Warehouses and small factories move many goods on trailers that people pull by hand. A maker of transport equipment wants to sell them, from its catalogue, a compact laser-guided towing vehicle. Without a driver, it fetches a trailer, couples to it at a level station, tows it and lets it go.

It works indoors among people, on dry concrete. It must stop for anyone standing or lying in its path ahead, and do no harm where it touches. It must never lose a trailer on the way. Without power, one person must be able to free the trailer and push the vehicle aside. It must also hang in slings for shipping and recovery. Customers change wheels and batteries themselves.

| Need | Target or limit |
|---|---|
| Yearly volume | 150 |
| Trailer | 500 kg on a 3% grade; 670 N to start it |
| Jerk at the hitch | 1,500 N |
| Speed | at least 1.1 m/s |
| Stop from full speed, with trailer | within 1.5 m |
| Length, width, height | at most 1,150, 900, 2,250 mm |
| Circle when turning on the spot | at most 1,400 mm |
| Mass | at most 420 kg |
| Level difference between any two wheels | 10 mm |
| Ramp, without trailer | 4 degrees |
| Navigation sensor's view | from at least 1,750 mm up |
| Push at the vehicle's highest point | 100 N |
| Someone stepping on the rear edge | 1,000 N |
| Supply and shift | 48 V, 8 hours |
| Towing eye (ISO 8755) | 100 mm outside, 40 bore, 30 thick, shank 40 wide |
| Eye's place | 150 mm above the floor; up to 20 high or low, 40 to either side |
| Drawbar swing | at least 65 degrees to either side |
| Charging station | 48 V, 30 A; sprung contacts 181 and 217 mm above the floor |

The designer's answer:

**1. Grip, not power, limits the pull**

I plan for a mass of 350 kg. On the 3% grade, with 1% rolling resistance, the vehicle itself needs 350 × 9.81 × 0.04 = 137 N. With 670 N for the trailer, the driven wheels must push with about 810 N. At a grip of 0.5 they must carry at least 1,620 N, so nearly half the weight has to rest on them at all times. The 1,500 N jerk sizes the hitch. The drives never have to produce it.

**2. Two driven wheels in the middle**

A steered drive wheel in front with a fixed axle 350 mm behind the middle would turn about that axle. The front corner of a 1,036 × 796 mm bumper would then sweep √(810² + 340²) + 58 = 936 mm, a circle of 1.9 m, which is too large. Two separately driven wheels at mid-length turn the vehicle about its centre. The bumper corner reaches 630 mm, so the circle is 1,260 mm. Four swivel casters, 350 mm ahead and behind, steady it.

**3. Six wheels that stay on the floor**

- *Rigid mounting* loses: a 10 mm hollow leaves a driven wheel hanging.
- *Sprung drive wheels* lose: a spring pressed in by 30 mm gives up a third of its force in that hollow, and the grip with it.
- *Rockers* win. Each carries a drive wheel 120 mm ahead of its pivot and a rear caster 230 mm behind it, so the drive wheel takes about 230/350 = 66% of the pivot's load, a little more or less as the caster trails. The front casters share a beam that rocks on a third pivot, and the chassis stands on three points.

The rockers swing 5 degrees and the beam 3. The foot of a 4 degree ramp asks about 3 of a rocker. The pivots lie only 85 mm above the floor, because pulling shifts 810 × 85/350 = 200 N from the drive wheels to the casters, and a higher pivot would shift more.

Each drive wheel runs 85 mm outside its arm. Two 6205 bearings 47 mm apart take 870 × 85/47 + 660 = 2.2 kN from the weight, against a static rating of 7.8 kN.

**4. The drive units**

- Needed: 810 N × 0.1 m / 2 = 41 N m per wheel.
- Given: 2.4 N m × 25 × 0.9 = 54 N m continuously, from a 750 W servo and a 25:1 planetary gearbox.
- Speed: 3,000/25 = 120 rpm on a 200 mm wheel is 1.26 m/s.

The gearbox reaches into the wheel and its own bearings carry it, which leaves room for the motor inboard. The aluminium rim has a 12 mm natural rubber tread for grip on concrete.

**5. Catching the eye and keeping it**

The jaws stand 40 mm apart for the 30 mm eye and flare to 80 mm, so the eye may be 25 high or low. Two cheeks form a vee that leads it in from 50 to either side. A 25 mm pin drops through both jaws. It spans 45 mm from the bush in the upper jaw to the lower jaw, so the jerk bends it with 1,500 × 45/4 = 17 N m, or 11 MPa.

An actuator fixed directly to the pin would take side load and press down with its full 300 N. Instead, it carries a slotted sleeve with 2.6 mm of play round the pin, which lifts it by a cross pin. Only a spring pushes the pin down: 20 N at home, 76 N when blocked. A lift of 70 mm brings the tip 2 mm above the upper jaw's underside.

A spring-locked bolt enters a neck in the pin, so a false command to the actuator alone can't free the trailer. A false request from the computer at a halt still could: the safety controller needs its own sensor for the coupling station, which isn't in the model yet. Without power, the bolt's knob is reached through the hitch mouth, and a hexagon key winds the pin up.

**6. A welded box with its weight forward**

A 12 mm base plate, 6 mm walls and a 12 mm spine form a box, closed by a bolted 6 mm deck. The spine leads the hitch's pull forward. The body can tip back about the rocker pivots, which lie well ahead of the tail. So 14 steel plates, about 44 kg, stand 257 mm ahead of them and add 44 × 9.81 × 0.257 = 111 N m against tipping. Four swivel eyes on the deck carry 860 N each in slings, if they share evenly.

**7. A mast that doesn't stand on sheet metal**

The hood's top is 990 mm above the floor, so the lidar needs a mast. The 40 × 4 mm tube stands on the cabinet's tube frame and passes freely through the hood. A push of 100 N at the top gives 124 N m at its foot, about 21 MPa. Dowels return it to its place after shipping.

**8. Seeing low and stopping short**

Two 270 degree scanners at opposite corners look all round through a groove. That plane passes over a lying person, so a third looks forward through a slot 139 mm above the floor. When the vehicle reverses, turns on the spot, couples or docks, only the bumper guards what lies low. It gives 11 mm. At 0.08 m/s a stop takes 2 mm to trip, 4 until the brakes bite and 3.6 to stand, so 9.6 in all. No point of the bumper may then move faster.

**9. Battery and cables**

The 48 V, 60 Ah pack stands on the deck and slides out sideways. Power units sit on a plate at the rear and signal units on one at the front, so most of their cables stay apart. Motor leads pass a fixed guide and hang in a loop to each rocker. Skirt leads have loops and plugs. A small reserve pack lifts the brakes while a button is held, so a dead vehicle can be pushed.

**How the pieces are made**

At 150 a year I avoid press tools.

- Chassis, rockers and hitch: laser-cut S235 and S355, welded. Bores and threads that must line up are cut after welding.
- Covers and skirts: 1.5 and 2 mm DC01, laser-cut, folded, then rolled at the corners. Flanges end 45 mm before each roll.
- Bearing seats: milled C45. Pins: turned and ground 42CrMo4. Rims: turned 6061.
- Treads: moulded onto the rims.
- Charging block: milled acetal. Camera housing: nylon powder printing.
- Bought: motors, gearboxes, casters, actuator, latch, sensors, battery and controls.

**Order of assembly**

1. Build the rockers and beam, lower them onto their dowels and screw the seats down.
2. Add guards, ballast, low scanner, clevis, latch and charging block.
3. Fit deck, lifting eyes and skirts.
4. Add hitch drive, frame, wired plates and corner scanners.
5. Fit mast, hood and mast head, then battery and covers.

For a wheel change, the skirt comes off and the wheel leaves through a hatch in the side wall. A motor comes up through the deck once battery and tray are out.

**Check against the brief**

- Trailer and start: torque met, 41 of 54 N m. With an estimated 1,740 N on the drive wheels the floor must give a grip of 0.47. To be tested; a wet floor may fail. If the wheels slip, ballast must be added near the drive axle.
- Jerk: met, pin at 11 MPa, and the post that carries the hitch at 1,500 × 105/12,000 = 13 MPa; even S235 yields only at 225.
- Speed: met, 1.26 m/s.
- Stopping: about 1.2 m estimated for the worst stop; to be tested.
- Size: met, 1,036 × 812 (over the stop buttons) × 2,006 mm.
- Turning circle: met, 1,260 mm.
- Mass: 350 kg planned, perhaps 370 once built; to be weighed.
- Uneven floor: met. With the casters trailing, the worst mix of 10 mm differences asks about 2.5 of the beam's 3 degrees.
- Ramp: met, 275 N of the 1,080 N that the drives give continuously.
- Sensor height: met, above 1,960 mm.
- Push on the mast: strength met, 21 of 235 MPa in the tube. The cross rails under it take 860 N each at mid-span, so at most 860 × 660/4/2,480 = 57 of 355 MPa. Backward, it tips the body with 100 × 1.92 = 192 N m, against an estimated 460 that hold it; to be tested.
- Step on the rear edge: about 1,200 N estimated; to be tested.
- Shift: 2,880 Wh over 8 hours allows 360 W on average, of which the 24 V units may draw 180. The drives' share has to be worked out from the customer's routes; to be tested.
- Eye's place: met, 25 and 50 mm.
- Drawbar swing: met, 75 degrees.
- Charging contacts: met, bars centred at 181 and 217 mm.
- Slings: eyes met; if only two carry, 370 × 9.81/2 = 1.8 kN each, of 7.4 kN rated. The welds of their lugs must be worked out before release.
- Changes by the customer: wheels and battery come out sideways, but the 32 kg pack needs two people or a lift table.
- Loss of the trailer: not met until the safety controller has its own sensor for the coupling station; then to be tested.
- Safety of people, recovery without power: to be tested.

Weak spots that I accept: the 0.08 m/s limit makes a half turn on the spot last π × 0.63/0.08 = 25 s, and reversing to couple is as slow. The hitch takes this one eye only.

design.py (build123d, millimetres) builds the pieces and their assembly, and ends with product, the parts list, where each made piece names the folder of its shop programs. Its other words: bodies: what moves as one, the first standing still; joins: how the copies of a body hold; joints: a tree, each at 0 in the pose drawn; stops: copies that meet at the end of a range; couples: gears, screws, belts and cables; followers: pushed along until they touch; rolls: how it runs on the floor; springs: their two ends; cables: drawn only; order: each copy with the way it comes from, and how far; show: about six seconds of the product at work; along: threaded on before the wire is fixed; yearly: how many are made in a year; spec: the ratings, loads, sizes and flows of such a product; drives: what moves each axis. Part 1 of 4:

FILE: design.py
"""Laser-guided towing AGV: a differential drive on two rockers, a rocking caster beam, and a hitch pin that lifts.

The front is -x and the vehicle's left is -y. Flat pieces lie in their own XY plane, from z = 0 up.
"""
from functools import cache
from math import cos, radians, sin, sqrt, tan

from build123d import *


def two(x):
    return [(-x, 0), (x, 0)]


def four(x, y):
    return [(i * x, j * y) for j in (-1, 1) for i in (-1, 1)]


def around(centres, spots):
    return [(a + x, b + y) for a, b in centres for x, y in spots]


def ring(d, angles):
    return [(d / 2 * cos(radians(a)), d / 2 * sin(radians(a))) for a in angles]


SIDES = (-1, 1)
LEFT, RIGHT, FORE, AFT, UP, DOWN = (0, -1, 0), (0, 1, 0), (-1, 0, 0), (1, 0, 0), (0, 0, 1), (0, 0, -1)
CLEAR = {3: 3.4, 4: 4.5, 5: 5.5, 6: 6.6, 8: 9, 12: 13.5}  # ISO 273, medium
LOOSE = {3: 3.8, 4: 5.5, 5: 6.5, 6: 7.5, 8: 10}  # where a weldment or a rolled corner sets the place
WASHER = (6.4, 12, 1.6)  # ISO 7089, M6
PITCH = {3: 0.5, 4: 0.7, 5: 0.8, 6: 1, 8: 1.25, 10: 1.5, 12: 1.75}
CLINCH = {4: (5.4, 7.9, 2), 6: (8.7, 11, 4)}  # shank, body, height
LEAD_IN = 0.5

# Body
LENGTH, HEIGHT, CORNER_R = 1000, 990, 40
WIDTH = 760
SKIRT_Z, SKIRT_TOP, COVER_Z, COVER_TOP, HOOD_Z = 45, 245, 286, 741, 745
GROOVE = 40
SEAM_X, SEAM_GAP, SEAM_SCREW, SEAM_SCREW_Z = 305, 2, 14, (307, 677)
BEVEL, TAIL_BEVEL, SLOPE, KNEE_X = 35, 22, 22, 5
SKIN_T, SKIRT_T, BRACKET_T = 1.5, 2, 3
RETURN, HOOD_FLANGE, SKIRT_FLANGE = 15, 50, 20
FLANGE_END = CORNER_R + 5  # flanges end this far from a corner, clear of the roll that forms it
TAIL_Y, FOLD_RELIEF, MITRE_GAP = 320, 5, 0.4
RIB, TOP_RIB_X, SLOPE_RIB_REACH = (40, 640, 25), -190, 255
CORNER_X, CORNER_Y = LENGTH / 2 - CORNER_R, WIDTH / 2 - CORNER_R

# Chassis
BASE_Z, BASE_T, BASE_LAND = 33, 12, 10
BASE_TOP = BASE_Z + BASE_T
DECK_Z, DECK_T, DECK_GAP = 288, 6, 4
DECK_TOP = DECK_Z + DECK_T
WALL_T, WALL_R, WALL_H, WALL_JOINT_X = 6, 8, DECK_Z - BASE_TOP, 330
CORE_X, CORE_Y, WING = LENGTH / 2 - GROOVE, WIDTH / 2 - GROOVE, 78
WING_HOLE_Z = 195
CROSS_X, CROSS_HOLES, CROSS_WINDOWS = -235, [(-60, 195), (60, 195)], [(-220, 120), (220, 120)]
SPINE_T, SPINE_WINDOWS, WINDOW_D = 12, [(-142, 135), (190, 135)], 120
MOTOR_ARCH, MOTOR_SLOT = (110, 195), (100, 484)  # a motor is drawn 45 back into the spine's arch, raised over its arm, and lifted out through the deck
HATCH, HATCH_LAP, HATCH_SCREWS = (216, 170), 18, four(117, 65)  # the wheel comes off sideways through it
HATCH_Z = BASE_TOP + HATCH[1] / 2
DECK_HATCH, DECK_HATCH_Y = (240, 170), 117  # over each motor, under the battery tray
DECK_LUG, DECK_LUG_SCREWS, END_LUG_Y = (90, 36, 12), two(30), 170
SKIRT_LUG, SKIRT_LUG_HOLE, SKIRT_LUG_THREAD = (30, 12, GROOVE - SKIRT_T), 15, 14
SKIRT_SCREW_Y, SKIRT_SCREW_Z, LEDGE_SCREW_X, DRIVER_HOLE = 150, (85, 215), 245, 12
SKIRT_PLAY, SHIM = 4, (24, 20)  # a skirt bears on the front lugs; shims, put in through the hitch's mouth, fill its play at the rear ones
# The ballast lies ahead of the drive axle: the body then bears 1200 N on its tail, or 1350 N on the hitch, before it rocks back about the rockers' pivots
BALLAST, BALLAST_AT, BALLAST_SCREWS, BALLAST_STACK = (170, 120, 20), [(-137, -74), (-137, 74)], two(55), 7
STUD_D, STUD_L, STUD_THREAD_L, STUD_NUT = 12, 170, 36, (18, 10.8)  # DIN 938 and ISO 4032; the nuts take up what the rolled plates' thickness strays
# Four eyes behind the side panels, round the centre of gravity and above it, take slings from a spreader 1000 wide, or lashing straps
HOIST_AT, HOIST_LUG, HOIST_THREAD, HOIST_THREAD_L = four(190, CORE_Y - WALL_T - 12), (44, 36, 20), 12, 18
STRAP_AT, STRAP_REACH, STRAP_W, STRAP_TAIL = (280, -70), 25, 25, 40  # the antistatic strap's tail trails on the floor
BIG_GROMMET, SMALL_GROMMET, EDGE_GROMMET = 50, 30, 8
MAST_GROMMET, MAST_GROMMET_BORE = 20, 6  # the holes pass an RJ45, M12 or USB plug; split grommets close them round the leads
DECK_GROMMETS = four(385, 225)

# Wheels and drives
WHEEL_D, WHEEL_W, TRACK, TREAD_T, TREAD_R = 200, 60, 600, 12, 5
AXLE_Z = WHEEL_D / 2
RIM_D, RIM_T, RIM_WEB, HUB_D = WHEEL_D - 2 * TREAD_T, 8, 16, 110  # H7 pilot of the hub gearbox
WHEEL_PCD, WHEEL_ANGLES = 134, range(30, 390, 60)
WHEEL_SCREWS = ring(WHEEL_PCD, WHEEL_ANGLES)
HUB_FLANGE_D, HUB_FLANGE_T, GEARBOX_D, GEARBOX_T, RATIO = 152, 10, 118, 12, 25
GEARBOX_SCREWS = ring(102, [a + b for a in range(0, 360, 90) for b in (-14, 14)])
MOTOR_W, MOTOR_PILOT, MOTOR_SHAFT, MOTOR_FLANGE_T = 80, 70, 19, 10  # 80 mm servo flange, four M6 on a 90 circle
MOTOR_SCREWS = ring(90, range(45, 405, 90))
MOTOR_L, BRAKE_L, ENCODER_L = 110, 40, 25
MOTOR_NM, MOTOR_PEAK_NM, MOTOR_RPM, GEAR_EFFICIENCY, GEAR_PEAK_NM = 2.4, 7.2, 3000, 0.9, 160
ARM_Y, ARM_T, ARM_BOSS_D = 215, 20, 130
RIM_OFFSET = TRACK / 2 - WHEEL_W / 2 - ARM_Y - ARM_T / 2
WHEEL_WELL, GEARBOX_WELL = (192, 256), (112, 190)  # length, and where each begins
GUARD_LINE, GUARD_W, GUARD_Y, GUARD_SCREWS = [(152, 0), (122, 0), (122, 110), (60, 180)], 66, 293, four(140, 20)
GUIDE_AT, GUIDE, GUIDE_HOLE_Z, GUIDE_SCREWS = (185, 152), (32, 205, 60), 175, [(20, -18), (20, 18)]

# Rockers, beam and casters
PIVOT_X, PIVOT_Z, ROCKER_SWING, BEAM_SWING = 120, 85, 5, 3  # the drive wheels carry half the weight; the pivots lie low, so that pulling takes little of it off
CASTER_X, BEAM_CASTER_Y, CASTER_WELL = 350, 200, 200
CASTER_H, CASTER_D, CASTER_W, TRAIL = 130, 100, 32, 40
CASTER_TOP, CASTER_SCREWS = (85, 100, 5), four(30, 40)  # caster plate 100 x 85, four M8 on 80 x 60
CASTER_PLATE = (95, 110, 12)
CASTER_SEAT = CASTER_H + CASTER_PLATE[2] - PIVOT_Z
ARM_BELLY, ARM_BACK, ARM_TOP = -30, 50, CASTER_SEAT + 35
BEARING_BORE, BEARING_D, BEARING_W, BEARING_LAND = 25, 52, 15, 33.6  # 6205-2RS
PIN_D, PIN_PRESS, JOURNAL_PRESS, COLLAR_D, COLLAR_T, SHOULDER_D, SHOULDER_T = 32, 0.05, 0.01, 40, 4, 31, 2
BEARING_Z = ARM_T / 2 + COLLAR_T + SHOULDER_T
SEAT_W, SEAT_T, SEAT_FOOT, SEAT_FOOT_T, SEAT_RECESS, SEAT_PLAY, SEAT_OPENING, SEAT_R = 64, 22, 104, 14, 16.2, 0.2, 45, 5
SEAT_Z, SEAT_DROP = BEARING_Z + BEARING_W + SEAT_PLAY - SEAT_RECESS, PIVOT_Z - BASE_TOP
SEAT_SCREW_X, SEAT_DOWEL_X, SEAT_DOWEL_DEPTH, DOWEL_D, DOWEL_L, DOWEL_HOLE = 44, 22, 10, 6, 16, 5.97
BUFFER_D, BUFFER_H = 30, 30
NOSE_BUFFER_D, NOSE_BUFFER_H = 40, 15  # a rocker's nose lands flat on it; it gives 1 when the drive wheel hangs, so the motor stays off the base plate
NOSE_REACH, NOSE_TIP_R, HEEL_REACH, BEAM_REACH = 210, 2, 100, 75

# Hitch
HITCH_X, HITCH_Z, HITCH_LIFT, HITCH_PIN_D, HITCH_PLAY = 460, 150, 70, 25, 0.2  # the pin has the same play in both jaws, so both carry it
EYE_D, EYE_BORE, EYE_PLAY = 100, 40, 3  # towing eye ISO 8755 (DIN 74054), 30 thick, on a shank 40 wide; its play between vee and pin
EYE_X = HITCH_X + (EYE_BORE - HITCH_PIN_D) / 2 - EYE_PLAY
JAW_GAP, JAW_W, JAW_T, JAW_NOSE, JAW_R = 40, 100, 25, 45, 15
FLARE, FLARE_ANGLE = 20, 30  # the mouth is 80 high, and takes an eye that is 25 high or low
FLARE_X = JAW_NOSE - FLARE / tan(radians(FLARE_ANGLE))
VEE_ANGLE, CHEEK_T, CHEEK_GAP, CHEEK_LAND = 60, 20, 32, 6
CLEVIS_X, CLEVIS, HITCH_SCREWS = 393, (180, 116, 20), four(70, 40)  # four M12 on 140 x 80
POST_W, POST_T = 180, 20
EYE_SENSOR_D, SENSOR_D, PIN_SENSOR_DROP, PIN_SENSOR_HOLE = 18, 12, 32, 14
SENSOR_WINDOW, SENSOR_NOTCH = (36, 68), 60
JAW_TOP = HITCH_Z + JAW_GAP / 2 + JAW_T
MOUTH, SKIRT_MOUTH = (220, 86, 228), (506, 100)  # the wall's is its width, sill and top
SWING_STOP, SWING_STOP_Y = (42, 84, 20), 238  # the drawbar meets them at 75 degrees to either side, 8 short of the skirt
BUSH_D, BUSH_L, BUSH_PRESS, BUSH_COLLAR_D, BUSH_COLLAR_T = 32, 20, 0.05, 40, 5
HITCH_TIP_Z, HITCH_HEAD_Z, HITCH_TIP_D, HITCH_TAPER, HITCH_ROOT_R, SPRING_SPIGOT = 102, 234, 13, 10, 0.8, (17, 6)
CROSS_PIN_Z, CROSS_PIN_L = 226, 40
# A spring holds the latch's bolt 3.4 deep in the pin's neck, so the pin can't rise more than 3; its coil, or its knob through the hitch's mouth, draws it out
LATCH_Y, LATCH_BODY, LATCH_FLANGE, LATCH_SCREWS, LATCH_THREAD = 22, (30, 50, 26), (56, 28, 3), around([(0, 13)], four(22, 7)), 9
BOLT_D, BOLT_Z, BOLT_STROKE, BOLT_PLAY, BOLT_GAP, NECK_D = 10, LATCH_BODY[2] / 2, 8, 3, 1, 16
NECK_ENDS = [JAW_TOP + BOLT_Z + side * (BOLT_D / 2 + BOLT_PLAY) - HITCH_HEAD_Z for side in SIDES]
# The actuator's sleeve floats 2.5 round the pin and lifts it by its cross pin; only the spring presses it down, with 20 N when home and 76 N when blocked
LIFTER_Z, LIFTER_D, LIFTER_BORE, LIFTER_CAP, LIFTER_SLOT_W, LIFTER_SLOT_R, LIFTER_HOLE = 216, 36, 30, 14, 11, 3, 48
SPRING_WIRE, SPRING_D, SPRING_COILS, SPRING_FREE, SPRING_L, SPRING_BORE = 1.8, 23, 14, 133, 108, 25
LIFTER_DEPTH, LIFTER_L = HITCH_HEAD_Z + HITCH_LIFT + 4 - LIFTER_Z, HITCH_HEAD_Z + SPRING_L + LIFTER_CAP - LIFTER_Z
ROD_D, ROD_THREAD, ROD_THREAD_L = 16, 10, 22
ACTUATOR_PILOT, ACTUATOR_FLANGE, ACTUATOR_SCREWS = 36, (66, 44, 8), four(26, 14)
HAND_DRIVE_Z, HAND_DRIVE_HOLE = 138, 10  # a 6 mm hexagon key, through the rear cover, winds the pin up without power
STAND, STAND_T, STAND_R, STAND_FOOT, STAND_SCREWS = (68, 190, 150), 5, 6, 32, four(18, 114)

# Cabinet frame
TUBE, TUBE_T, TUBE_R, VENT_D = 30, 3, 4, 4
FRAME_BUSH_D, FRAME_BUSH_HOLE, FRAME_BUSH_BEVEL, FRAME_SLEEVE_T = 12, 12.2, 16, 2  # welded through the tubes, so that no screw squeezes a hollow
POST_Y, RAIL_X, HOOD_SCREW_X = 345, 450, 200
FOOT, FOOT_Y = (90, 68, 6), 334
DECK_SCREW_Y, DECK_SCREW_X = CORE_Y - WALL_T - DECK_LUG[1] / 2, CORE_X - WALL_T - DECK_LUG[1] / 2
POST_Z, POST_L = DECK_TOP + FOOT[2], HOOD_Z - TUBE - DECK_TOP - FOOT[2]
PANEL_LUG = (50, 12, WIDTH / 2 - SKIN_T - POST_Y - TUBE / 2)

# Skirt fittings
LIGHT_Z, LIGHT_H, LIGHT_X, LENS_PROUD = 134, 16, 404, 2
LENS_EAR, LENS_BACK, LENS_PLAY, LED_NOTCH, LED_NOTCH_D = 20, 14, 0.2, 96, 4
LIGHT_BOARD, LIGHT_BOARD_RISE, LIGHT_BOARD_SCREWS, PCB_T = (124, 32), 9, two(55), 1.6
BUMPER_Z, BUMPER_H, BUMPER_PROUD = 57, 22, 18
BUMPER_RAIL_H, BUMPER_RAIL_T, BUMPER_SCREW_X, BUMPER_SCREW_Y, BUMPER_CABLE_Y = 16, 4, (-360, -120, 120, 360), (50, 240), 290
EDGE_R, EDGE_WALL, EDGE_HOLLOW_H = 8, 1.5, 18  # the edge trips after 2, and gives 11 in all before it is solid
# Beside the low scanner the skirts are screwed to two more lugs, and under it they bear on a sill, which leads a bump into the base plate
SILL, SILL_T, SILL_LUG_Y, SILL_LUG_Z = (80, 140, GROOVE - SKIRT_T), 10, 58, 98
SCANNER_D, SCANNER_OUT = 58, 4
# Each corner scanner looks out along the diagonal from outside the planes of both walls, so its 270 degrees take in one end and one flank
SCANNER_AT, SCANNER_TURN = (-CORE_X - SCANNER_OUT, -CORE_Y - SCANNER_OUT), 45
SCANNER_W, SCANNER_H, SCANNER_DROP, ANGLE, ANGLE_T, ANGLE_HOLE, ANGLE_FOOT_HOLE, ANGLE_SCREW = 60, 52, 45, 45, 5, 32, 22, 18
# A third scanner stands head up in the front skirt. It sweeps 82 degrees to either side at 137 above the floor, and so sees a lying person or a pallet
LOW_SCANNER_X, LOW_SLOT, LOW_SLOT_Z = -CORE_X - SCANNER_OUT, (500, 40), 139
CHARGER_Z, BLOCK_GAP = 199, 2
EDGE_PLUG, EDGE_PLUG_AT = (50, 16, 12), (-340, 85)
BLOCK, BLOCK_R, BLOCK_SCREWS, BLOCK_COUNTERBORE, BLOCK_WINDOW = (150, 80, 38), 6, four(63, 25), 13, (90, 64)
SLEEVE_D, SLEEVE_PRESS, SLEEVE_L = 9, 0.08, 30  # brass sleeves take the screws' preload in the plastic block and lead the current to the bars
LUG_REACH, LUG_D, LUG_L = 14, 9, 16
BAR, BAR_R, BAR_PLAY, BAR_SINK, BAR_AT, BAR_SCREWS = (100, 20, 10), 5, 0.4, BLOCK[2] - SLEEVE_L, [(0, -18), (0, 18)], two(30)

# Hood fittings
BUTTON_HOLE = 22.3  # IEC 60947-5-1 panel hole
STOP_AT, SOUNDER_AT, KEY_AT, ANTENNA_X = (-355, 920), (-201, 920), (-375, 815), -272
RESET_AT, RELEASE_AT, INLET_AT = KEY_AT, (60, KEY_AT[1]), (160, KEY_AT[1])  # reset, brake release and charge socket, on the right side
SCREEN_Z, SCREEN = 830, (160, 112, 7)
SCREEN_HOLE, SCREEN_SCREWS = (130, 94), four(73, 42)
FAN_AT, FILTER_AT, FAN_W, FAN_SCREWS, GRILLE_SLOT, GRILLE_PITCH = (150, 600), (0, 430), 120, four(52.5, 52.5), 5, 10

# Mast
MAST_X, MAST_W, MAST_TOP = -385, 40, 1922
MAST_T, MAST_R, MAST_PLATE_T, MAST_PLATE_W, MAST_FOOT_W, MAST_BORE = 4, 6, 8, 130, 100, 37
MAST_SCREWS, MAST_DOWELS = four(38, 38), two(38)
MAST_Z = HOOD_Z + 2 * MAST_PLATE_T
MAST_HOLE, MAST_COLLAR_W, MAST_COLLAR_T = 46, 58, 2
LIDAR_W, LIDAR_H, LIDAR_DOME_D, LIDAR_DOME_H, MOUNT_T, MOUNT_R = 65, 36, 50, 38, 10, 8
LIDAR_SCREWS, SPIGOT_W, SPIGOT_L = four(24, 18), MAST_W - 2 * MAST_T - 0.5, 24
LIDAR_CABLE_Z, CAMERA_CABLE_Z = 1838, 1815
CAMERA_Z, CAMERA_ARM, CAMERA, CAMERA_SCREWS = 1780, (36, 12, 36), (70, 30, 28), two(10)
POD_Z, POD_LINE = 1490, [(-20, 104), (-63, 50), (-67, 22), (-45, 7), (-44, -60), (-20, -103), (24, -58), (24, 65)]
POD_T, POD_PLAY, POD_SCREWS, POD_WINDOW = 3, 0.3, (-40, 40), (24, 38)
DEPTH_Z, DEPTH, DEPTH_SCREWS, DEPTH_CABLE_Z = 1464, (30, 62, 20), [(0, -24), (0, 24)], 1535
LAMP_Z = 1281

# Battery and electrical plates
BATTERY, TRAY_L, TRAY_H, RETAINER_W, RETAINER_HOOK = (280, 400, 230), 490, 30, 160, 25
PAD, PAD_GAP = (150, 16, 5), 3.5  # foam, squeezed 30%
TRAY_SCREWS = four(65, 226)
DUCT_Y, DUCT, DUCT_SCREWS = 272, (500, 40, 60), two(200)
PLATE, PLATE_X, PLATE_Z, PLATE_SCREWS = (716, 360), SEAM_X + TUBE / 2, 525, four(POST_Y, 150)
DRIVER_AT, DRIVER_SCREWS = [(-255, -50), (255, -50)], four(43, 74)
CONVERTER_AT, CONVERTER_SCREWS = (0, -125), four(75, 25)
# The heavy terminals of the top row open upward, 85 or more apart, and are joined by hoops of cable
CONTACTOR_AT, CONTACTOR_SCREWS = [(75, 125), (-290, 125)], [(0, -36), (0, 36)]
ISOLATOR_AT, ISOLATOR_SCREWS, KNOB_D = (-45, 125), [(42, -22), (-42, 22)], 56
DIODE_AT, DIODE_SCREWS = (-175, 125), two(35)
BUS_AT, BUS_SCREWS = (225, 125), [(-66, 17), (66, -17)]
FUSE_AT, FUSE_SCREWS = (-125, -15), two(26)
CONTROL_FUSE_AT, CONTROL_FUSE_SCREWS = (-45, 0), two(17)
PRECHARGE_AT, PRECHARGE_SCREWS = (75, 50), [(-20, 19), (20, -19)]
RESERVE_AT, RESERVE_SCREWS = (45, -25), two(45)
RELAY_AT, RELAY_SCREWS = (150, -20), [(0, -31), (0, 31)]
POWER_GROMMETS = [(-125, -115), (125, -115)]
COMPUTER_AT, COMPUTER_SCREWS = (190, 70), four(96, 45)
DIN_AT, DIN_L, DIN_SCREWS = (-150, 70), 330, [(-155, 0), (0, 0), (155, 0)]  # EN 60715 top-hat rail, 35 x 7.5
SAFETY_X, SWITCH_X, WIRELESS_X, TERMINAL_X = -235, -150, -105, -45
IO_AT, IO_BOARD, IO_SCREWS, STANDOFF_L = (100, -85), (170, 100), [*four(80, 45), (0, -18), (0, 32)], 12
IO_PLUG_PITCH, IO_PLUG_Y, LIGHT_PLUG_Y = 16, 42, 19
IO_LOWER = ("right front light", "drivers", "actuator", "charge coil", "fan", "left rear light", "right rear light", "left front light", "battery")
IO_UPPER = ("supply", "lamp", "computer", "sounder")
IO_PLUGS = {name: ((k - (len(row) - 1) / 2) * IO_PLUG_PITCH * len(IO_LOWER) / len(row), side * IO_PLUG_Y) for side, row in zip(SIDES,
    (IO_LOWER, IO_UPPER)) for k, name in enumerate(row)}
IO_PLUGS["stop loop"] = (-77, -22)


# Features that many pieces share. Those that cut or add work on the piece in hand.

STANDING = (Align.CENTER, Align.CENTER, Align.MIN)
CUT = Mode.SUBTRACT


def holes(spots, d, on=Plane.XY, depth=None):
    with Locations(on), Locations(*spots):
        Hole(d / 2, depth)


def disc(d, z0, z1, at=((0, 0),), mode=Mode.ADD):
    with Locations(*[(x, y, z0) for x, y in at]):
        Cylinder(d / 2, z1 - z0, align=STANDING, mode=mode)


def slab(w, h, z0, z1, r=0, at=((0, 0),), on=Plane.XY, mode=Mode.ADD):
    with BuildSketch(on.offset(z0)) as outline, Locations(*at):
        RectangleRounded(w, h, r) if r else Rectangle(w, h)
    extrude(outline.sketch, z1 - z0, mode=mode)


def turned(*points):
    """A half section of (diameter, z) points, revolved about z."""
    with BuildSketch(Plane.XZ) as section:
        Polygon(*[(d / 2, z) for d, z in points], align=None)
    revolve(section.sketch, Axis.Z)


def lead_in(d, z, way, at=(0, 0)):
    """Chamfers the mouth of a bore at z; way is 1 if it opens upward."""
    with Locations(Plane((*at, z), z_dir=(0, 0, -way))):
        Cone(d / 2 + LEAD_IN, d / 2, LEAD_IN, align=STANDING, mode=CUT)


def folded(points, t, r=None):
    """The section of a folded sheet that lies to the left of the points; r is its inside radius."""
    r, path = r or t, [Vector(*p) for p in points]
    ways = [(b - a).normalized() for a, b in zip(path, path[1:])]
    normals = [Vector(-w.Y, w.X) for w in ways]
    mitres = [normals[0], *[(a + b) / (1 + a.dot(b)) for a, b in zip(normals, normals[1:])], normals[-1]]
    other = [p + m * t for p, m in zip(path, mitres)]
    with BuildSketch() as section:
        Polygon(*path, *other[::-1], align=None)
        for k, (a, b) in enumerate(zip(ways, ways[1:]), 1):
            outer, inner = (path[k], other[k]) if a.cross(b).Z > 0 else (other[k], path[k])
            fillet(section.vertices().sort_by_distance(outer)[0], r + t)
            fillet(section.vertices().sort_by_distance(inner)[0], r)
    return section.sketch


def return_flange(at, inward, up, length, width, t=SKIN_T):
    """Folds a straight edge of a wall inward, with a relief at each end; at is the middle of the outer corner."""
    plane = Plane(at, x_dir=inward, z_dir=Vector(inward).cross(Vector(up)))
    slab(4 * t, 6 * t, -length / 2 - 1.5 * t, length / 2 + 1.5 * t, on=plane, mode=CUT)
    extrude(plane * folded([(0, 3 * t), (0, 0), (width, 0)], t), length / 2, both=True)


def square_tube(w, t, r, length):
    slab(w, w, 0, length, r)
    slab(w - 2 * t, w - 2 * t, 0, length, r - t, mode=CUT)


def core_outline(grow):
    """The plan of the chassis walls, grown all round."""
    with BuildSketch() as plan:
        Rectangle(2 * (CORE_X + grow), 2 * (CORE_Y + grow))
        chamfer(plan.vertices(), WING + grow * (2 - sqrt(2)))
    return plan.sketch


def facing(at, way, up=UP):
    """A place whose z points that way; on an upright face its y is up."""
    across = Vector(up).cross(Vector(way))
    return Plane(at, x_dir=across if across.length else AFT, z_dir=way).location


def spread(places, spots, z=0):
    return [place * Pos(x, y, z) for place in places for x, y in spots]


def plan_of(places):
    return [(round(p.position.X, 3), round(p.position.Y, 3)) for p in places]


def stop_drop(reach, swing):
    """How far under its pivot an arm's edge lies if it meets a buffer at that reach after that swing."""
    return (SEAT_DROP - BUFFER_H + BUFFER_D / 2) * cos(radians(swing)) - reach * sin(radians(swing)) - BUFFER_D / 2


def nose_drop(reach):
    """How far under its pivot the edge of a rocker's nose lies at that reach; at full swing this edge is level on its buffer."""
    return (SEAT_DROP - NOSE_BUFFER_H) / cos(radians(ROCKER_SWING)) - reach * tan(radians(ROCKER_SWING))


# Places that holes and copies share

FLIP = Rot(0, 180, 0)
HALF_TURNS = [Rot(0, 0, 0), Rot(0, 0, 180)]
AXLES = [facing((0, side * (ARM_Y + ARM_T / 2), AXLE_Z), (0, side, 0)) for side in SIDES]
MOTORS = [axle * Pos(0, 0, -ARM_T) for axle in AXLES]
RIMS = [axle * Pos(0, 0, RIM_OFFSET) for axle in AXLES]
PIVOTS = [*[facing((PIVOT_X, side * ARM_Y, PIVOT_Z), (0, side, 0)) for side in SIDES], facing((-CASTER_X, 0, PIVOT_Z), AFT)]
PIN_ENDS = [pivot * turn for pivot in PIVOTS for turn in (Rot(0, 0, 0), FLIP)]
SEATS = [end * Pos(0, 0, SEAT_Z) for end in PIN_ENDS]
SEAT_SOLES = [seat * Pos(0, -SEAT_DROP, SEAT_T / 2) * Rot(-90, 0, 0) for seat in SEATS]
CASTER_AT = [*[(CASTER_X, side * ARM_Y) for side in SIDES], *[(-CASTER_X, side * BEAM_CASTER_Y) for side in SIDES]]
CASTERS = [Pos(x, y, CASTER_H) for x, y in CASTER_AT]
NOSE_BUFFER_AT = [(PIVOT_X - NOSE_REACH, side * ARM_Y) for side in SIDES]
BUFFER_AT = [*[(PIVOT_X + HEEL_REACH, side * ARM_Y) for side in SIDES], *[(-CASTER_X, side * BEAM_REACH) for side in SIDES]]
GUARD_AT = [(0, side * GUARD_Y) for side in SIDES]
GUIDES_AT = [(GUIDE_AT[0], side * GUIDE_AT[1]) for side in SIDES]
DECK_LUGS = [*[Pos(x, y) for x, y in four(SEAM_X, DECK_SCREW_Y)], *[Pos(x, y) * Rot(0, 0, 90) for x, y in four(DECK_SCREW_X, END_LUG_Y)]]
WING_HOLES = [facing((CORE_X - WING / 2, side * (CORE_Y - WING / 2), WING_HOLE_Z - BASE_TOP), (1, side, 0)) for side in SIDES]
SCANNERS = [turn * Pos(*SCANNER_AT, DECK_TOP) * Rot(0, 0, SCANNER_TURN) for turn in HALF_TURNS]
LOW_SCANNER = Pos(LOW_SCANNER_X, 0, BASE_TOP + 2 * ANGLE_HOLE) * Rot(180, 0, 0)
SCANNER_BRACKETS = [place * Pos(SCANNER_W / 2, 0, 0) for place in (*SCANNERS, Pos(LOW_SCANNER_X, 0, BASE_TOP))]
SCANNER_FEET = [(ANGLE_FOOT_HOLE, side * ANGLE_SCREW) for side in SIDES]
SCANNER_SCREWS = [(side * ANGLE_SCREW, ANGLE_HOLE) for side in SIDES]
SKIRT_END, SKIRT_SIDE = Plane(facing((0, 0, 0), AFT)), Plane(facing((0, 0, 0), LEFT))
HOOD_SCREW_AT = four(HOOD_SCREW_X, POST_Y)
POWER_SCREWS = [
    *around(DRIVER_AT, DRIVER_SCREWS), *around([CONVERTER_AT], CONVERTER_SCREWS), *around(CONTACTOR_AT, CONTACTOR_SCREWS), *around([ISOLATOR_AT], ISOLATOR_SCREWS),
    *around([FUSE_AT], FUSE_SCREWS), *around([CONTROL_FUSE_AT], CONTROL_FUSE_SCREWS), *around([BUS_AT], BUS_SCREWS), *around([PRECHARGE_AT], PRECHARGE_SCREWS),
    *around([DIODE_AT], DIODE_SCREWS), *around([RESERVE_AT], RESERVE_SCREWS), *around([RELAY_AT], RELAY_SCREWS)]
SIGNAL_SCREWS = [*around([COMPUTER_AT], COMPUTER_SCREWS), *around([DIN_AT], DIN_SCREWS)]
BASE_TAPS = {
    5: [*around(GUARD_AT, GUARD_SCREWS), *around(GUIDES_AT, GUIDE_SCREWS), STRAP_AT],
    6: plan_of(spread(SCANNER_BRACKETS[2:], SCANNER_FEET)),
    8: [*plan_of(spread(SEAT_SOLES, two(SEAT_SCREW_X))), *NOSE_BUFFER_AT, *BUFFER_AT],
    12: around(BALLAST_AT, BALLAST_SCREWS)}
BASE_DOWELS = plan_of(spread(SEAT_SOLES, two(SEAT_DOWEL_X)))
DECK_TAPS = {
    4: around([(0, DUCT_Y)], DUCT_SCREWS),
    6: [*TRAY_SCREWS, *around([(HITCH_X, 0)], STAND_SCREWS), *plan_of(spread(SCANNER_BRACKETS[:2], SCANNER_FEET))]}
LEDGE_SCREWS = four(LEDGE_SCREW_X, CORE_Y + SKIRT_LUG_HOLE)
ARM_AXLE = (-PIVOT_X, AXLE_Z - PIVOT_Z)
LENS_SCREW = CORNER_X - LIGHT_X + LENS_EAR / 2  # from the corner's centre, along each face
LENS_CHORD = (CORNER_R - SKIRT_T - LENS_BACK - (CORNER_X - LIGHT_X + LENS_EAR)) / sqrt(2)  # its back, along the diagonal
LENS_BACK_FACE = facing((LENS_CHORD / sqrt(2), LENS_CHORD / sqrt(2), (LIGHT_H - 2 * LENS_PLAY) / 2), (1, 1, 0))
LENS_EARS = [facing((x, y, (LIGHT_H - 2 * LENS_PLAY) / 2), way) for x, y, way in ((-LENS_SCREW, CORNER_R - SKIRT_T, RIGHT), (CORNER_R - SKIRT_T, -LENS_SCREW, AFT))]


# Chassis: MIG-welded in a fixture, then drilled and powder coated

def make_base_plate():
    with BuildPart() as plate:
        extrude(core_outline(BASE_LAND), BASE_T)
        holes(CASTER_AT, CASTER_WELL)
        with BuildSketch() as wells:
            for length, start in (WHEEL_WELL, GEARBOX_WELL):
                with Locations(*[(0, side * (start + WIDTH / 2) / 2) for side in SIDES]):
                    Rectangle(length, WIDTH / 2 - start)
            fillet(wells.vertices(), 6)
            with Locations((STRAP_AT[0] - STRAP_REACH, STRAP_AT[1])):
                SlotOverall(STRAP_W + 15, BASE_T, rotation=90)
        extrude(amount=BASE_T, mode=CUT)
        for d, spots in BASE_TAPS.items():
            holes(spots, d)
        holes(BASE_DOWELS, DOWEL_HOLE)
    return plate.part


def make_side_wall():
    with BuildPart() as wall:
        slab(2 * WALL_JOINT_X, WALL_H, 0, WALL_T, at=[(0, BASE_TOP + WALL_H / 2 - HATCH_Z)])
        slab(HATCH[0], 2 * HATCH[1], 0, WALL_T, 25, at=[(0, -HATCH[1] / 2)], mode=CUT)
        holes(HATCH_SCREWS, 5)
    return wall.part


def end_wall(*windows):
    """An end of the chassis; its corners are cut off for the scanners and lights. A window is its width, and its sill and top over the floor."""
    half = [(CORE_X, CORE_Y - WING), (CORE_X - WING, CORE_Y), (WALL_JOINT_X, CORE_Y)]
    extrude(folded([(x, -y) for x, y in half[::-1]] + half, WALL_T, WALL_R), WALL_H, dir=UP)
    for width, sill, top in windows:
        slab(width, top - sill, CORE_X - WALL_T, CORE_X, 10, at=[(0, (sill + top) / 2 - BASE_TOP)], on=Plane.YZ, mode=CUT)
    for place in WING_HOLES:
        holes([(0, 0)], SMALL_GROMMET, place, 2 * WALL_T)


def make_front_wall():
    with BuildPart() as wall:
        end_wall((BLOCK_WINDOW[0], 0, CHARGER_Z + BLOCK_WINDOW[1] / 2))
        holes(around([(0, CHARGER_Z - BASE_TOP)], BLOCK_SCREWS), 6, Plane.YZ.offset(CORE_X), 2 * WALL_T)
    return wall.part


def make_rear_wall():
    with BuildPart() as wall:
        end_wall(MOUTH, (LIFTER_HOLE, HITCH_Z, 2 * DECK_Z))
    return wall.part


def make_cross_wall():
    with BuildPart() as wall:
        slab(2 * (CORE_Y - WALL_T), WALL_H, 0, WALL_T, at=[(0, WALL_H / 2)])
        holes(CROSS_WINDOWS, WINDOW_D)
        holes(CROSS_HOLES, BIG_GROMMET)
    return wall.part


def make_spine():
    start, end = CROSS_X + WALL_T, CLEVIS_X - POST_T
    with BuildPart() as spine:
        slab(end - start, WALL_H, 0, SPINE_T, at=[((start + end) / 2, WALL_H / 2)])
        holes(SPINE_WINDOWS, WINDOW_D)
        slab(MOTOR_ARCH[0], 2 * MOTOR_ARCH[1], 0, SPINE_T, 20, mode=CUT)
        slab(2 * SENSOR_NOTCH, SENSOR_WINDOW[1], 0, SPINE_T, 15, at=[(end, HITCH_Z - PIN_SENSOR_DROP / 2 - BASE_TOP)], mode=CUT)
    return spine.part


def make_hitch_post():
    with BuildPart() as post:
        slab(POST_W, WALL_H, 0, POST_T, at=[(0, BASE_TOP + WALL_H / 2 - HITCH_Z)])
        holes(HITCH_SCREWS, 12)
        slab(*SENSOR_WINDOW, 0, POST_T, 12, at=[(0, -PIN_SENSOR_DROP / 2)], mode=CUT)
    return post.part


def make_swing_stop():
    reach, height, t = SWING_STOP
    with BuildPart() as stop:
        with BuildSketch() as outline:
            Rectangle(reach, height, align=(Align.MIN, Align.CENTER))
            fillet(outline.vertices().group_by(Axis.X)[-1], 8)
        extrude(amount=t)
    return stop.part


def make_deck_lug():
    with BuildPart() as lug:
        slab(*DECK_LUG[:2], 0, DECK_LUG[2], 2)
        holes(DECK_LUG_SCREWS, 8)
    return lug.part


HOIST_LUG_HOLE = (0, HOIST_AT[-1][1] - (CORE_Y - WALL_T - HOIST_LUG[1] / 2))


def make_lifting_lug():
    with BuildPart() as lug:
        slab(*HOIST_LUG[:2], 0, HOIST_LUG[2], 2)
        holes([HOIST_LUG_HOLE], HOIST_THREAD)
    return lug.part


def make_bumper_sill():
    """From the front wall, on both sides of its window, to the skirts between the innermost screws of their rails."""
    nose, root, reach = SILL
    with BuildPart() as sill:
        with BuildSketch() as outline:
            Polygon((0, -root / 2), (reach, -nose / 2), (reach, nose / 2), (0, root / 2), align=None)
            fillet(outline.vertices(), 2)
        extrude(amount=SILL_T)
    return sill.part


def skirt_lug(reach):
    slab(*SKIRT_LUG[:2], -reach, 0)
    Hole(6 / 2, SKIRT_LUG_THREAD)
    Hole((6 - PITCH[6]) / 2, SKIRT_LUG_THREAD + 3 * PITCH[6])


def make_skirt_lug():
    with BuildPart() as lug:
        skirt_lug(SKIRT_LUG[2])
    return lug.part


def make_rear_lug():
    with BuildPart() as lug:
        skirt_lug(SKIRT_LUG[2] - SKIRT_PLAY)
    return lug.part


def make_deck():
    with BuildPart() as deck:
        with BuildSketch() as outline:
            RectangleRounded(LENGTH - 2 * DECK_GAP, WIDTH - 2 * DECK_GAP, CORNER_R - DECK_GAP)
            with Locations(*spread(SCANNERS, [(-SCANNER_W / 2, 0)], -DECK_TOP)):
                SlotCenterToCenter(SCANNER_W, SCANNER_D + 2, mode=CUT)
            fillet([v for v in outline.vertices() if v.X * v.Y > 0 and (abs(v.X) > LENGTH / 2 - DECK_GAP - 1 or abs(v.Y) > WIDTH / 2 - DECK_GAP - 1)], 3)
        extrude(amount=DECK_T)
        holes(plan_of(spread(DECK_LUGS, DECK_LUG_SCREWS)), CLEAR[8])
        holes(HOIST_AT, CLEAR[HOIST_THREAD])
        holes(DECK_GROMMETS, BIG_GROMMET)
        holes([(HITCH_X, 0)], LIFTER_HOLE)
        holes(LEDGE_SCREWS, DRIVER_HOLE)
        slab(*MOTOR_SLOT, 0, DECK_T, 15, mode=CUT)
        slab(*DECK_HATCH, 0, DECK_T, 15, at=[(0, side * DECK_HATCH_Y) for side in SIDES], mode=CUT)
        for d, spots in DECK_TAPS.items():
            holes(spots, d)
    return deck.part


def make_ballast_plate():
    with BuildPart() as plate:
        slab(*BALLAST[:2], 0, BALLAST[2], 12)
        holes(BALLAST_SCREWS, CLEAR[12])
    return plate.part


def make_inspection_cover():
    with BuildPart() as cover:
        slab(HATCH[0] + 2 * HATCH_LAP, HATCH[1] + HATCH_LAP - 4, 0, SKIN_T, 8, at=[(0, HATCH_LAP / 2 + 2)])
        holes(HATCH_SCREWS, CLEAR[5])
    return cover.part


def make_wheel_guard():
    with BuildPart() as guard:
        extrude(Plane.XZ * folded([(-x, z) for x, z in GUARD_LINE] + GUARD_LINE[::-1], SKIN_T), GUARD_W / 2, both=True)
        holes(GUARD_SCREWS, CLEAR[5])
    return guard.part


def make_cable_guide():
    foot, height, width = GUIDE
    with BuildPart() as guide:
        extrude(Plane.XZ * folded([(0, height), (0, 0), (foot, 0)], BRACKET_T), width / 2, both=True)
        holes(GUIDE_SCREWS, CLEAR[5])
        holes([(0, GUIDE_HOLE_Z)], SMALL_GROMMET, Plane.YZ)
    return guide.part


# Rockers, beam and wheels

def pivot_bore():
    Hole(PIN_D / 2)
    lead_in(PIN_D, 0, -1)
    lead_in(PIN_D, ARM_T, 1)


def make_rocker_arm():
    tip, crown = -NOSE_REACH - NOSE_BUFFER_D / 2, ARM_AXLE[1] + ARM_BOSS_D / 2
    nose, heel, caster = -nose_drop(-tip), -stop_drop(HEEL_REACH, ROCKER_SWING), CASTER_X - PIVOT_X
    with BuildPart() as arm:
        with BuildSketch() as outline:
            Polygon((tip, nose), (-PIVOT_X, -nose_drop(PIVOT_X)), (-PIVOT_X, ARM_BELLY), (30, ARM_BELLY), (70, heel), (HEEL_REACH + 20, heel), (caster - 62, CASTER_SEAT),
                    (caster + 35, CASTER_SEAT), (caster + 35, ARM_TOP), (caster - 75, ARM_TOP), (70, ARM_BACK), (-20, ARM_BACK), (-50, crown), (-PIVOT_X, crown),
                    (-PIVOT_X, nose + 30), (tip, nose + 30), align=None)
            with Locations(ARM_AXLE):
                Circle(ARM_BOSS_D / 2)
            fillet([v for v in outline.vertices() if abs(v.X + PIVOT_X) > 1 and v.X > tip + 1], 10)
            fillet(outline.vertices().group_by(Axis.X)[0], NOSE_TIP_R)
        extrude(amount=ARM_T)
        pivot_bore()
        holes([ARM_AXLE], MOTOR_PILOT)
        lead_in(MOTOR_PILOT, 0, -1, ARM_AXLE)
        lead_in(MOTOR_PILOT, ARM_T, 1, ARM_AXLE)
        holes(around([ARM_AXLE], MOTOR_SCREWS), 6)
        holes(around([ARM_AXLE], GEARBOX_SCREWS), CLEAR[8])
    return arm.part


def make_caster_beam():
    heel = -stop_drop(BEAM_REACH, BEAM_SWING)
    half = [(22, ARM_BELLY), (50, heel), (BEAM_REACH + 15, heel), (BEAM_CASTER_Y - 68, CASTER_SEAT), (BEAM_CASTER_Y + 42, CASTER_SEAT),
            (BEAM_CASTER_Y + 42, ARM_TOP), (BEAM_CASTER_Y - 85, ARM_TOP), (50, ARM_BACK)]
    with BuildPart() as beam:
        with BuildSketch() as outline:
            Polygon(*half, *[(-x, y) for x, y in half[::-1]], align=None)
            fillet(outline.vertices(), 10)
        extrude(amount=ARM_T)
        pivot_bore()
    return beam.part


def make_caster_plate():
    with BuildPart() as plate:
        slab(*CASTER_PLATE[:2], 0, CASTER_PLATE[2], 12)
        holes(CASTER_SCREWS, 8)
    return plate.part


def seat_outline():
    with BuildSketch() as outline:
        with Locations((0, -SEAT_DROP)):
            Rectangle(SEAT_FOOT, SEAT_FOOT_T, align=(Align.CENTER, Align.MIN))
            Rectangle(SEAT_W, SEAT_DROP + SEAT_W / 2, align=(Align.CENTER, Align.MIN))
        fillet([v for v in outline.vertices() if abs(v.X) < SEAT_W / 2 + 1 and v.Y > 1 - SEAT_DROP], SEAT_R)
    return outline.sketch


def make_bearing_seat():
    sole = Plane((0, -SEAT_DROP, SEAT_T / 2), x_dir=AFT, z_dir=LEFT)
    with BuildPart() as seat:
        extrude(seat_outline(), SEAT_T)
        disc(BEARING_D, 0, SEAT_RECESS, mode=CUT)  # H7
        Hole(SEAT_OPENING / 2)
        lead_in(BEARING_D, 0, -1)
        holes(two(SEAT_SCREW_X), CLEAR[8], sole, SEAT_FOOT_T + 1)
        holes(two(SEAT_DOWEL_X), DOWEL_D, sole, SEAT_DOWEL_DEPTH)
        holes(two(SEAT_DOWEL_X), DOWEL_D - 0.2, sole, SEAT_DOWEL_DEPTH + 0.5)
    return seat.part


def pivot_pin_profile():
    """Both bearing shoulders are on the pin, so the thickness of the arm doesn't load the bearings."""
    end, journal, seat, c = BEARING_Z + BEARING_W, BEARING_BORE + JOURNAL_PRESS, PIN_D + PIN_PRESS, 2 * LEAD_IN
    return [(journal - 2 * c, -end), (journal, c - end), (journal, -BEARING_Z), (SHOULDER_D, -BEARING_Z), (SHOULDER_D, -ARM_T / 2 - 2 * c), (seat, -ARM_T / 2),
            (seat, ARM_T / 2), (COLLAR_D, ARM_T / 2), (COLLAR_D, ARM_T / 2 + COLLAR_T), (SHOULDER_D, ARM_T / 2 + COLLAR_T), (SHOULDER_D, BEARING_Z),
            (journal, BEARING_Z), (journal, end - c), (journal - 2 * c, end)]


def make_pivot_pin():
    profile = pivot_pin_profile()
    with BuildPart() as pin:
        turned((0, profile[0][1]), *profile, (0, profile[-1][1]))
    return pin.part


def make_wheel_rim():
    inside, c = RIM_D - 2 * RIM_T, 2 * LEAD_IN
    with BuildPart() as rim:
        turned((HUB_D + 2 * c, 0), (RIM_D, 0), (RIM_D, WHEEL_W), (inside + 2 * c, WHEEL_W), (inside, WHEEL_W - c), (inside, RIM_WEB), (HUB_D, RIM_WEB), (HUB_D, c))
        holes(WHEEL_SCREWS, CLEAR[8])
    return rim.part


def make_wheel_tread():
    with BuildPart() as tread:
        disc(WHEEL_D, 0, WHEEL_W)
        fillet(tread.edges().filter_by(GeomType.CIRCLE), TREAD_R)
        Hole(RIM_D / 2)
    return tread.part


# Hitch

def make_clevis_plate():
    with BuildPart() as plate:
        slab(*CLEVIS[:2], 0, CLEVIS[2], 12)
        holes(HITCH_SCREWS, CLEAR[12])
        Hole(EYE_SENSOR_D / 2)
        holes([(0, -PIN_SENSOR_DROP)], SENSOR_D)
    return plate.part


JAW_ROOT = CLEVIS_X + CLEVIS[2] - HITCH_X
PIN_SENSOR_Z = JAW_GAP / 2 + JAW_T - PIN_SENSOR_DROP
LATCH_TAPS = [(x, -LATCH_Y - y) for x, y in LATCH_SCREWS]


def jaw_blank():
    with BuildPart() as blank:
        with BuildSketch() as outline:
            with Locations((JAW_ROOT, 0)):
                Rectangle(JAW_NOSE - JAW_ROOT, JAW_W, align=(Align.MIN, Align.CENTER))
            fillet(outline.vertices().group_by(Axis.X)[-1], JAW_R)
        extrude(amount=JAW_T)
    return blank.part


def jaw(bore):
    """About the pin, with the face that meets the eye upward; a ramp flares its nose."""
    add(jaw_blank())
    with BuildSketch(Plane.XZ) as ramp:
        Polygon((FLARE_X, JAW_T), (JAW_NOSE, JAW_T - FLARE), (JAW_NOSE, JAW_T), align=None)
    extrude(ramp.sketch, JAW_W / 2, both=True, mode=CUT)
    Hole(bore / 2)


def make_lower_jaw():
    with BuildPart() as lower:
        jaw(HITCH_PIN_D)  # H7
        lead_in(HITCH_PIN_D, JAW_T, 1)
        holes([(0, PIN_SENSOR_Z)], PIN_SENSOR_HOLE, Plane.YZ.offset(JAW_ROOT), -JAW_ROOT)
    return lower.part


def make_upper_jaw():
    with BuildPart() as upper:
        jaw(BUSH_D)  # H7
        lead_in(BUSH_D, 0, -1)
        holes(LATCH_TAPS, 4, depth=LATCH_THREAD)
        holes(LATCH_TAPS, 4 - PITCH[4], depth=LATCH_THREAD + 3 * PITCH[4])
    return upper.part


def make_hitch_cheek():
    """Two of them are a vee that leads the towing eye under the pin from 50 to either side, and stops it there."""
    apex, rise = EYE_X - HITCH_X - EYE_D / 2 / sin(radians(VEE_ANGLE)), 1 / tan(radians(VEE_ANGLE))
    inner, tip, outer = CHEEK_GAP / 2, CLEVIS[0] / 2 - 2 * CHEEK_LAND, CLEVIS[0] / 2 - CHEEK_LAND
    with BuildPart() as cheek:
        with BuildSketch() as outline:
            Polygon((JAW_ROOT, inner), (apex + inner * rise, inner), (apex + tip * rise, tip), (apex + tip * rise, outer), (JAW_ROOT, outer), align=None)
            fillet([v for v in outline.vertices() if v.X > JAW_ROOT + 1], 3)
        extrude(amount=CHEEK_T)
    return cheek.part


def make_actuator_stand():
    length, width, height = STAND
    half = [(width / 2 - STAND_T, height - STAND_T), (width / 2 - STAND_T, 0), (width / 2 + STAND_FOOT, 0)]
    with BuildPart() as stand:
        extrude(Plane.YZ * folded([(-y, z) for y, z in half[::-1]] + half, STAND_T, STAND_R), length / 2, both=True)
        Hole((ACTUATOR_PILOT + 0.5) / 2)
        holes(ACTUATOR_SCREWS, 5)
        holes(STAND_SCREWS, LOOSE[6])
    return stand.part


def make_hitch_bush():
    seat, c = BUSH_D + BUSH_PRESS, 2 * LEAD_IN
    with BuildPart() as bush:
        turned((HITCH_PIN_D, -BUSH_L), (seat - 2 * c, -BUSH_L), (seat, c - BUSH_L), (seat, 0), (BUSH_COLLAR_D, 0), (BUSH_COLLAR_D, BUSH_COLLAR_T),
               (HITCH_PIN_D + 2 * c, BUSH_COLLAR_T), (HITCH_PIN_D, BUSH_COLLAR_T - c))
    return bush.part


def hitch_pin_profile():
    """From the tip up to the spigot that centres the spring; z = 0 is the spring's seat."""
    shank, tip, (spigot, top), c = HITCH_PIN_D - HITCH_PLAY, HITCH_TIP_Z - HITCH_HEAD_Z, SPRING_SPIGOT, 2 * LEAD_IN
    return [(HITCH_TIP_D, tip), (shank, tip + HITCH_TAPER), (shank, 0), (spigot, 0), (spigot, top - c), (spigot - 2 * c, top)]

def make_hitch_pin():
    profile = hitch_pin_profile()
    with BuildPart() as pin:
        turned((0, profile[0][1]), *profile, (0, profile[-1][1]))
        disc(HITCH_PIN_D, *NECK_ENDS, mode=CUT)
        disc(NECK_D, *NECK_ENDS)
        rings = pin.edges().filter_by(GeomType.CIRCLE)
        fillet([rings.filter_by_position(Axis.Z, z - 0.1, z + 0.1).sort_by(SortBy.RADIUS)[0] for z in (*NECK_ENDS, 0)], HITCH_ROOT_R)
        holes([(0, CROSS_PIN_Z - HITCH_HEAD_Z)], DOWEL_HOLE, Plane.XZ)
    return pin.part


def lifter_slot():
    """In the sleeve's XZ plane: it lets the cross pin rise by the whole lift."""
    with BuildSketch(Plane.XZ) as slot, Locations((0, CROSS_PIN_Z + HITCH_LIFT / 2 - LIFTER_Z)):
        RectangleRounded(LIFTER_SLOT_W, HITCH_LIFT + DOWEL_D, LIFTER_SLOT_R)
    return slot.sketch


def make_lifting_sleeve():
    seat, c = LIFTER_L - LIFTER_CAP, 2 * LEAD_IN
    with BuildPart() as sleeve:
        turned((LIFTER_BORE + 2 * c, 0), (LIFTER_D, 0), (LIFTER_D, LIFTER_L - c), (LIFTER_D - 2 * c, LIFTER_L), (ROD_THREAD, LIFTER_L), (ROD_THREAD, seat),
               (SPRING_BORE, seat), (SPRING_BORE, LIFTER_DEPTH), (LIFTER_BORE, LIFTER_DEPTH), (LIFTER_BORE, c))
        extrude(lifter_slot(), LIFTER_D, both=True, mode=CUT)
    return sleeve.part


def make_hitch_spring():
    with BuildPart() as spring:
        disc(SPRING_D, 0, SPRING_L)
        Hole(SPRING_D / 2 - SPRING_WIRE)
    return spring.part


# Cabinet frame: MIG-welded in a jig

def make_frame_foot():
    with BuildPart() as foot:
        slab(*FOOT[:2], 0, FOOT[2], 6)
        holes(around([(0, DECK_SCREW_Y - FOOT_Y)], DECK_LUG_SCREWS), LOOSE[8])
    return foot.part


POST_HOLES = sorted({PLATE_Z + z - POST_Z for _, z in PLATE_SCREWS})
SIDE_RAIL_L, CROSS_RAIL_L = 2 * RAIL_X + TUBE, 2 * POST_Y - TUBE
RAIL_HOLES = [SIDE_RAIL_L / 2 + side * HOOD_SCREW_X for side in SIDES]


def bush_holes(heights, way):
    """Cross holes with a weld chamfer at each mouth; the welds are dressed flush."""
    with Locations(*[Plane(Vector(0, 0, z) + Vector(way) * side * TUBE / 2, z_dir=Vector(way) * side) for z in heights for side in SIDES]):
        CounterSinkHole(FRAME_BUSH_HOLE / 2, FRAME_BUSH_BEVEL / 2, 2 * TUBE_T, 90)


def make_frame_post():
    with BuildPart() as post:
        square_tube(TUBE, TUBE_T, TUBE_R, POST_L)
        bush_holes(POST_HOLES, AFT)
        holes([(0, POST_L / 2)], VENT_D, Plane.YZ.offset(TUBE / 2), 2 * TUBE_T)
    return post.part


def make_side_rail():
    with BuildPart() as rail:
        square_tube(TUBE, TUBE_T, TUBE_R, SIDE_RAIL_L)
        bush_holes(RAIL_HOLES, RIGHT)
    return rail.part


def make_cross_rail():
    with BuildPart() as rail:
        square_tube(TUBE, TUBE_T, TUBE_R, CROSS_RAIL_L)
        holes([(0, CROSS_RAIL_L / 2)], VENT_D, Plane.XZ.offset(TUBE / 2), 2 * TUBE_T)
    return rail.part


def make_panel_lug():
    width, height, reach = PANEL_LUG
    with BuildPart() as lug:
        slab(width, height, -reach, 0)
        holes(two(SEAM_SCREW), 5)
    return lug.part


def make_frame_bush():
    with BuildPart() as bush:
        disc(FRAME_BUSH_D, 0, TUBE)
        Hole(6 / 2)
    return bush.part


def make_frame_sleeve():
    with BuildPart() as sleeve:
        disc(FRAME_BUSH_D, 0, TUBE)
        Hole(FRAME_BUSH_D / 2 - FRAME_SLEEVE_T)
    return sleeve.part


def make_mast_plate():
    with BuildPart() as plate:
        slab(RAIL_X - SEAM_X, MAST_PLATE_W, 0, MAST_PLATE_T, 6, at=[(-(RAIL_X + SEAM_X) / 2 - MAST_X, 0)])
        Hole(SMALL_GROMMET / 2)
        holes(MAST_SCREWS, 8)
        holes(MAST_DOWELS, DOWEL_HOLE)
    return plate.part


# Covers

def make_side_panel():
    edge = [(RETURN, 0), (0, 0), (0, COVER_TOP - COVER_Z), (RETURN, COVER_TOP - COVER_Z)]
    with BuildPart() as panel:
        extrude(Plane.YZ * folded(edge[::-1], SKIN_T), SEAM_X - SEAM_GAP / 2, both=True)
        holes([(side * (SEAM_X - SEAM_SCREW), z - COVER_Z) for side in SIDES for z in SEAM_SCREW_Z], LOOSE[5], Plane.XZ)
    return panel.part


def end_cover(grille):
    """Wraps an end of the cabinet from seam to seam, with a slotted grille for the fan or its filter. Its sides have no lower return, and so slide past the scanner."""
    start, end, face = SEAM_X + SEAM_GAP / 2, CORNER_X - FLANGE_END, Plane.YZ.offset(LENGTH / 2).shift_origin((LENGTH / 2, grille[0], grille[1] - COVER_Z))
    plan = [(start, -WIDTH / 2), (LENGTH / 2, -WIDTH / 2), (LENGTH / 2, WIDTH / 2), (start, WIDTH / 2)]
    extrude(folded(plan, SKIN_T, CORNER_R - SKIN_T), COVER_TOP - COVER_Z, dir=UP)
    for z, up in ((0, UP), (COVER_TOP - COVER_Z, DOWN)):
        return_flange((LENGTH / 2, 0, z), FORE, up, 2 * (CORNER_Y - FLANGE_END), RETURN)
    for side in SIDES:
        return_flange(((start + end) / 2, side * WIDTH / 2, COVER_TOP - COVER_Z), (0, -side, 0), DOWN, end - start, RETURN)
    holes([(SEAM_X + SEAM_SCREW, z - COVER_Z) for z in SEAM_SCREW_Z], LOOSE[5], Plane.XZ)
    holes(FAN_SCREWS, CLEAR[4], face, 2 * SKIN_T)
    with BuildSketch(face) as slots, GridLocations(0, GRILLE_PITCH, 1, 9):
        SlotOverall(FAN_W - 25, GRILLE_SLOT)
    extrude(slots.sketch, -SKIN_T, mode=CUT)


def make_front_cover():
    with BuildPart() as cover:
        end_cover(FILTER_AT)
    return cover.part


def make_rear_cover():
    with BuildPart() as cover:
        end_cover(FAN_AT)
        holes([(ISOLATOR_AT[0], PLATE_Z + ISOLATOR_AT[1] - COVER_Z)], KNOB_D + 8, Plane.YZ)
        holes([(0, DECK_TOP + STAND[2] + HAND_DRIVE_Z - COVER_Z)], HAND_DRIVE_HOLE, Plane.YZ)
    return cover.part


def hood_facets():
    """The outer planes of the hood's top, by name."""
    top, slope = Vector(UP), Vector(sin(radians(SLOPE)), 0, cos(radians(SLOPE)))
    knee, tail_x = Vector(KNEE_X, 0, HEIGHT - HOOD_Z), LENGTH / 2 - TAIL_BEVEL
    facets = {"top": Plane(knee, z_dir=top), "slope": Plane(knee, z_dir=slope),
              "nose": Plane((BEVEL - LENGTH / 2, 0, knee.Z), z_dir=top + FORE),
              "tail": Plane((tail_x, 0, knee.Z - (tail_x - KNEE_X) * tan(radians(SLOPE))), z_dir=slope + AFT)}
    for name, way in (("left", LEFT), ("right", RIGHT)):
        for part, normal in (("top", top), ("slope", slope)):
            facets[f"{name} {part}"] = Plane(knee + Vector(way) * (WIDTH / 2 - BEVEL), z_dir=normal + way)
    return facets


@cache
def hood_room():
    with BuildPart() as room:
        slab(LENGTH - 2 * SKIN_T, WIDTH - 2 * SKIN_T, 0, HEIGHT - HOOD_Z, CORNER_R - SKIN_T)
        for plane in hood_facets().values():
            split(bisect_by=plane.offset(-SKIN_T), keep=Keep.BOTTOM)
    return room.part


def make_hood_top():
    """One blank, folded along the knee and the bevels."""
    # Its mitres and reliefs are TIG-welded shut and ground; they stand open here, as folded
    folds = [{"top", "slope"}, {"top", "nose"}, {"slope", "tail"}, *[{part, f"{name} {part}"} for name in ("left", "right") for part in ("top", "slope")]]
    faces = {name: max(hood_room().faces(), key=lambda f: f.normal_at().dot(plane.z_dir)) for name, plane in hood_facets().items()}
    with BuildPart() as top:
        for name, face in faces.items():
            normal, flat = face.normal_at(), face
            for other, edge in [(other, e) for other in faces if other != name for e in face.edges() if any(e.is_same(o) for o in faces[other].edges())]:
                along, middle, angle = edge % 0, edge @ 0.5, normal.get_angle(faces[other].normal_at())
                outward = along.cross(normal) * (1 if along.cross(normal).dot(middle - face.center()) > 0 else -1)
                setback = SKIN_T * tan(radians(angle / 2)) if {name, other} in folds else MITRE_GAP / 2
                flat = flat.split(Plane(middle - outward * setback, z_dir=outward), Keep.BOTTOM)
                if {name, other} in folds:
                    for end in (edge @ 0, edge @ 1):
                        flat -= Solid.make_box(4 * SKIN_T, 2 * FOLD_RELIEF, 2,
                                               Plane(end - outward * 2 * SKIN_T - normal.cross(outward) * FOLD_RELIEF - normal, outward, normal))
                    if name < other:
                        with BuildSketch(Plane(middle - outward * setback, x_dir=normal.cross(outward), z_dir=outward)) as rim:
                            with Locations((0, SKIN_T / 2)):
                                Rectangle(edge.length - 2 * FOLD_RELIEF, SKIN_T)
                        revolve(rim.sketch, Axis(middle - outward * setback - normal * SKIN_T, normal.cross(outward)), angle)
            extrude(flat.faces()[0], SKIN_T, dir=normal)
        slab(MAST_HOLE, MAST_HOLE, 0, HEIGHT, MAST_R, at=[(MAST_X, 0)], mode=CUT)
        holes([(ANTENNA_X, 0)], BUTTON_HOLE)
    return top.part
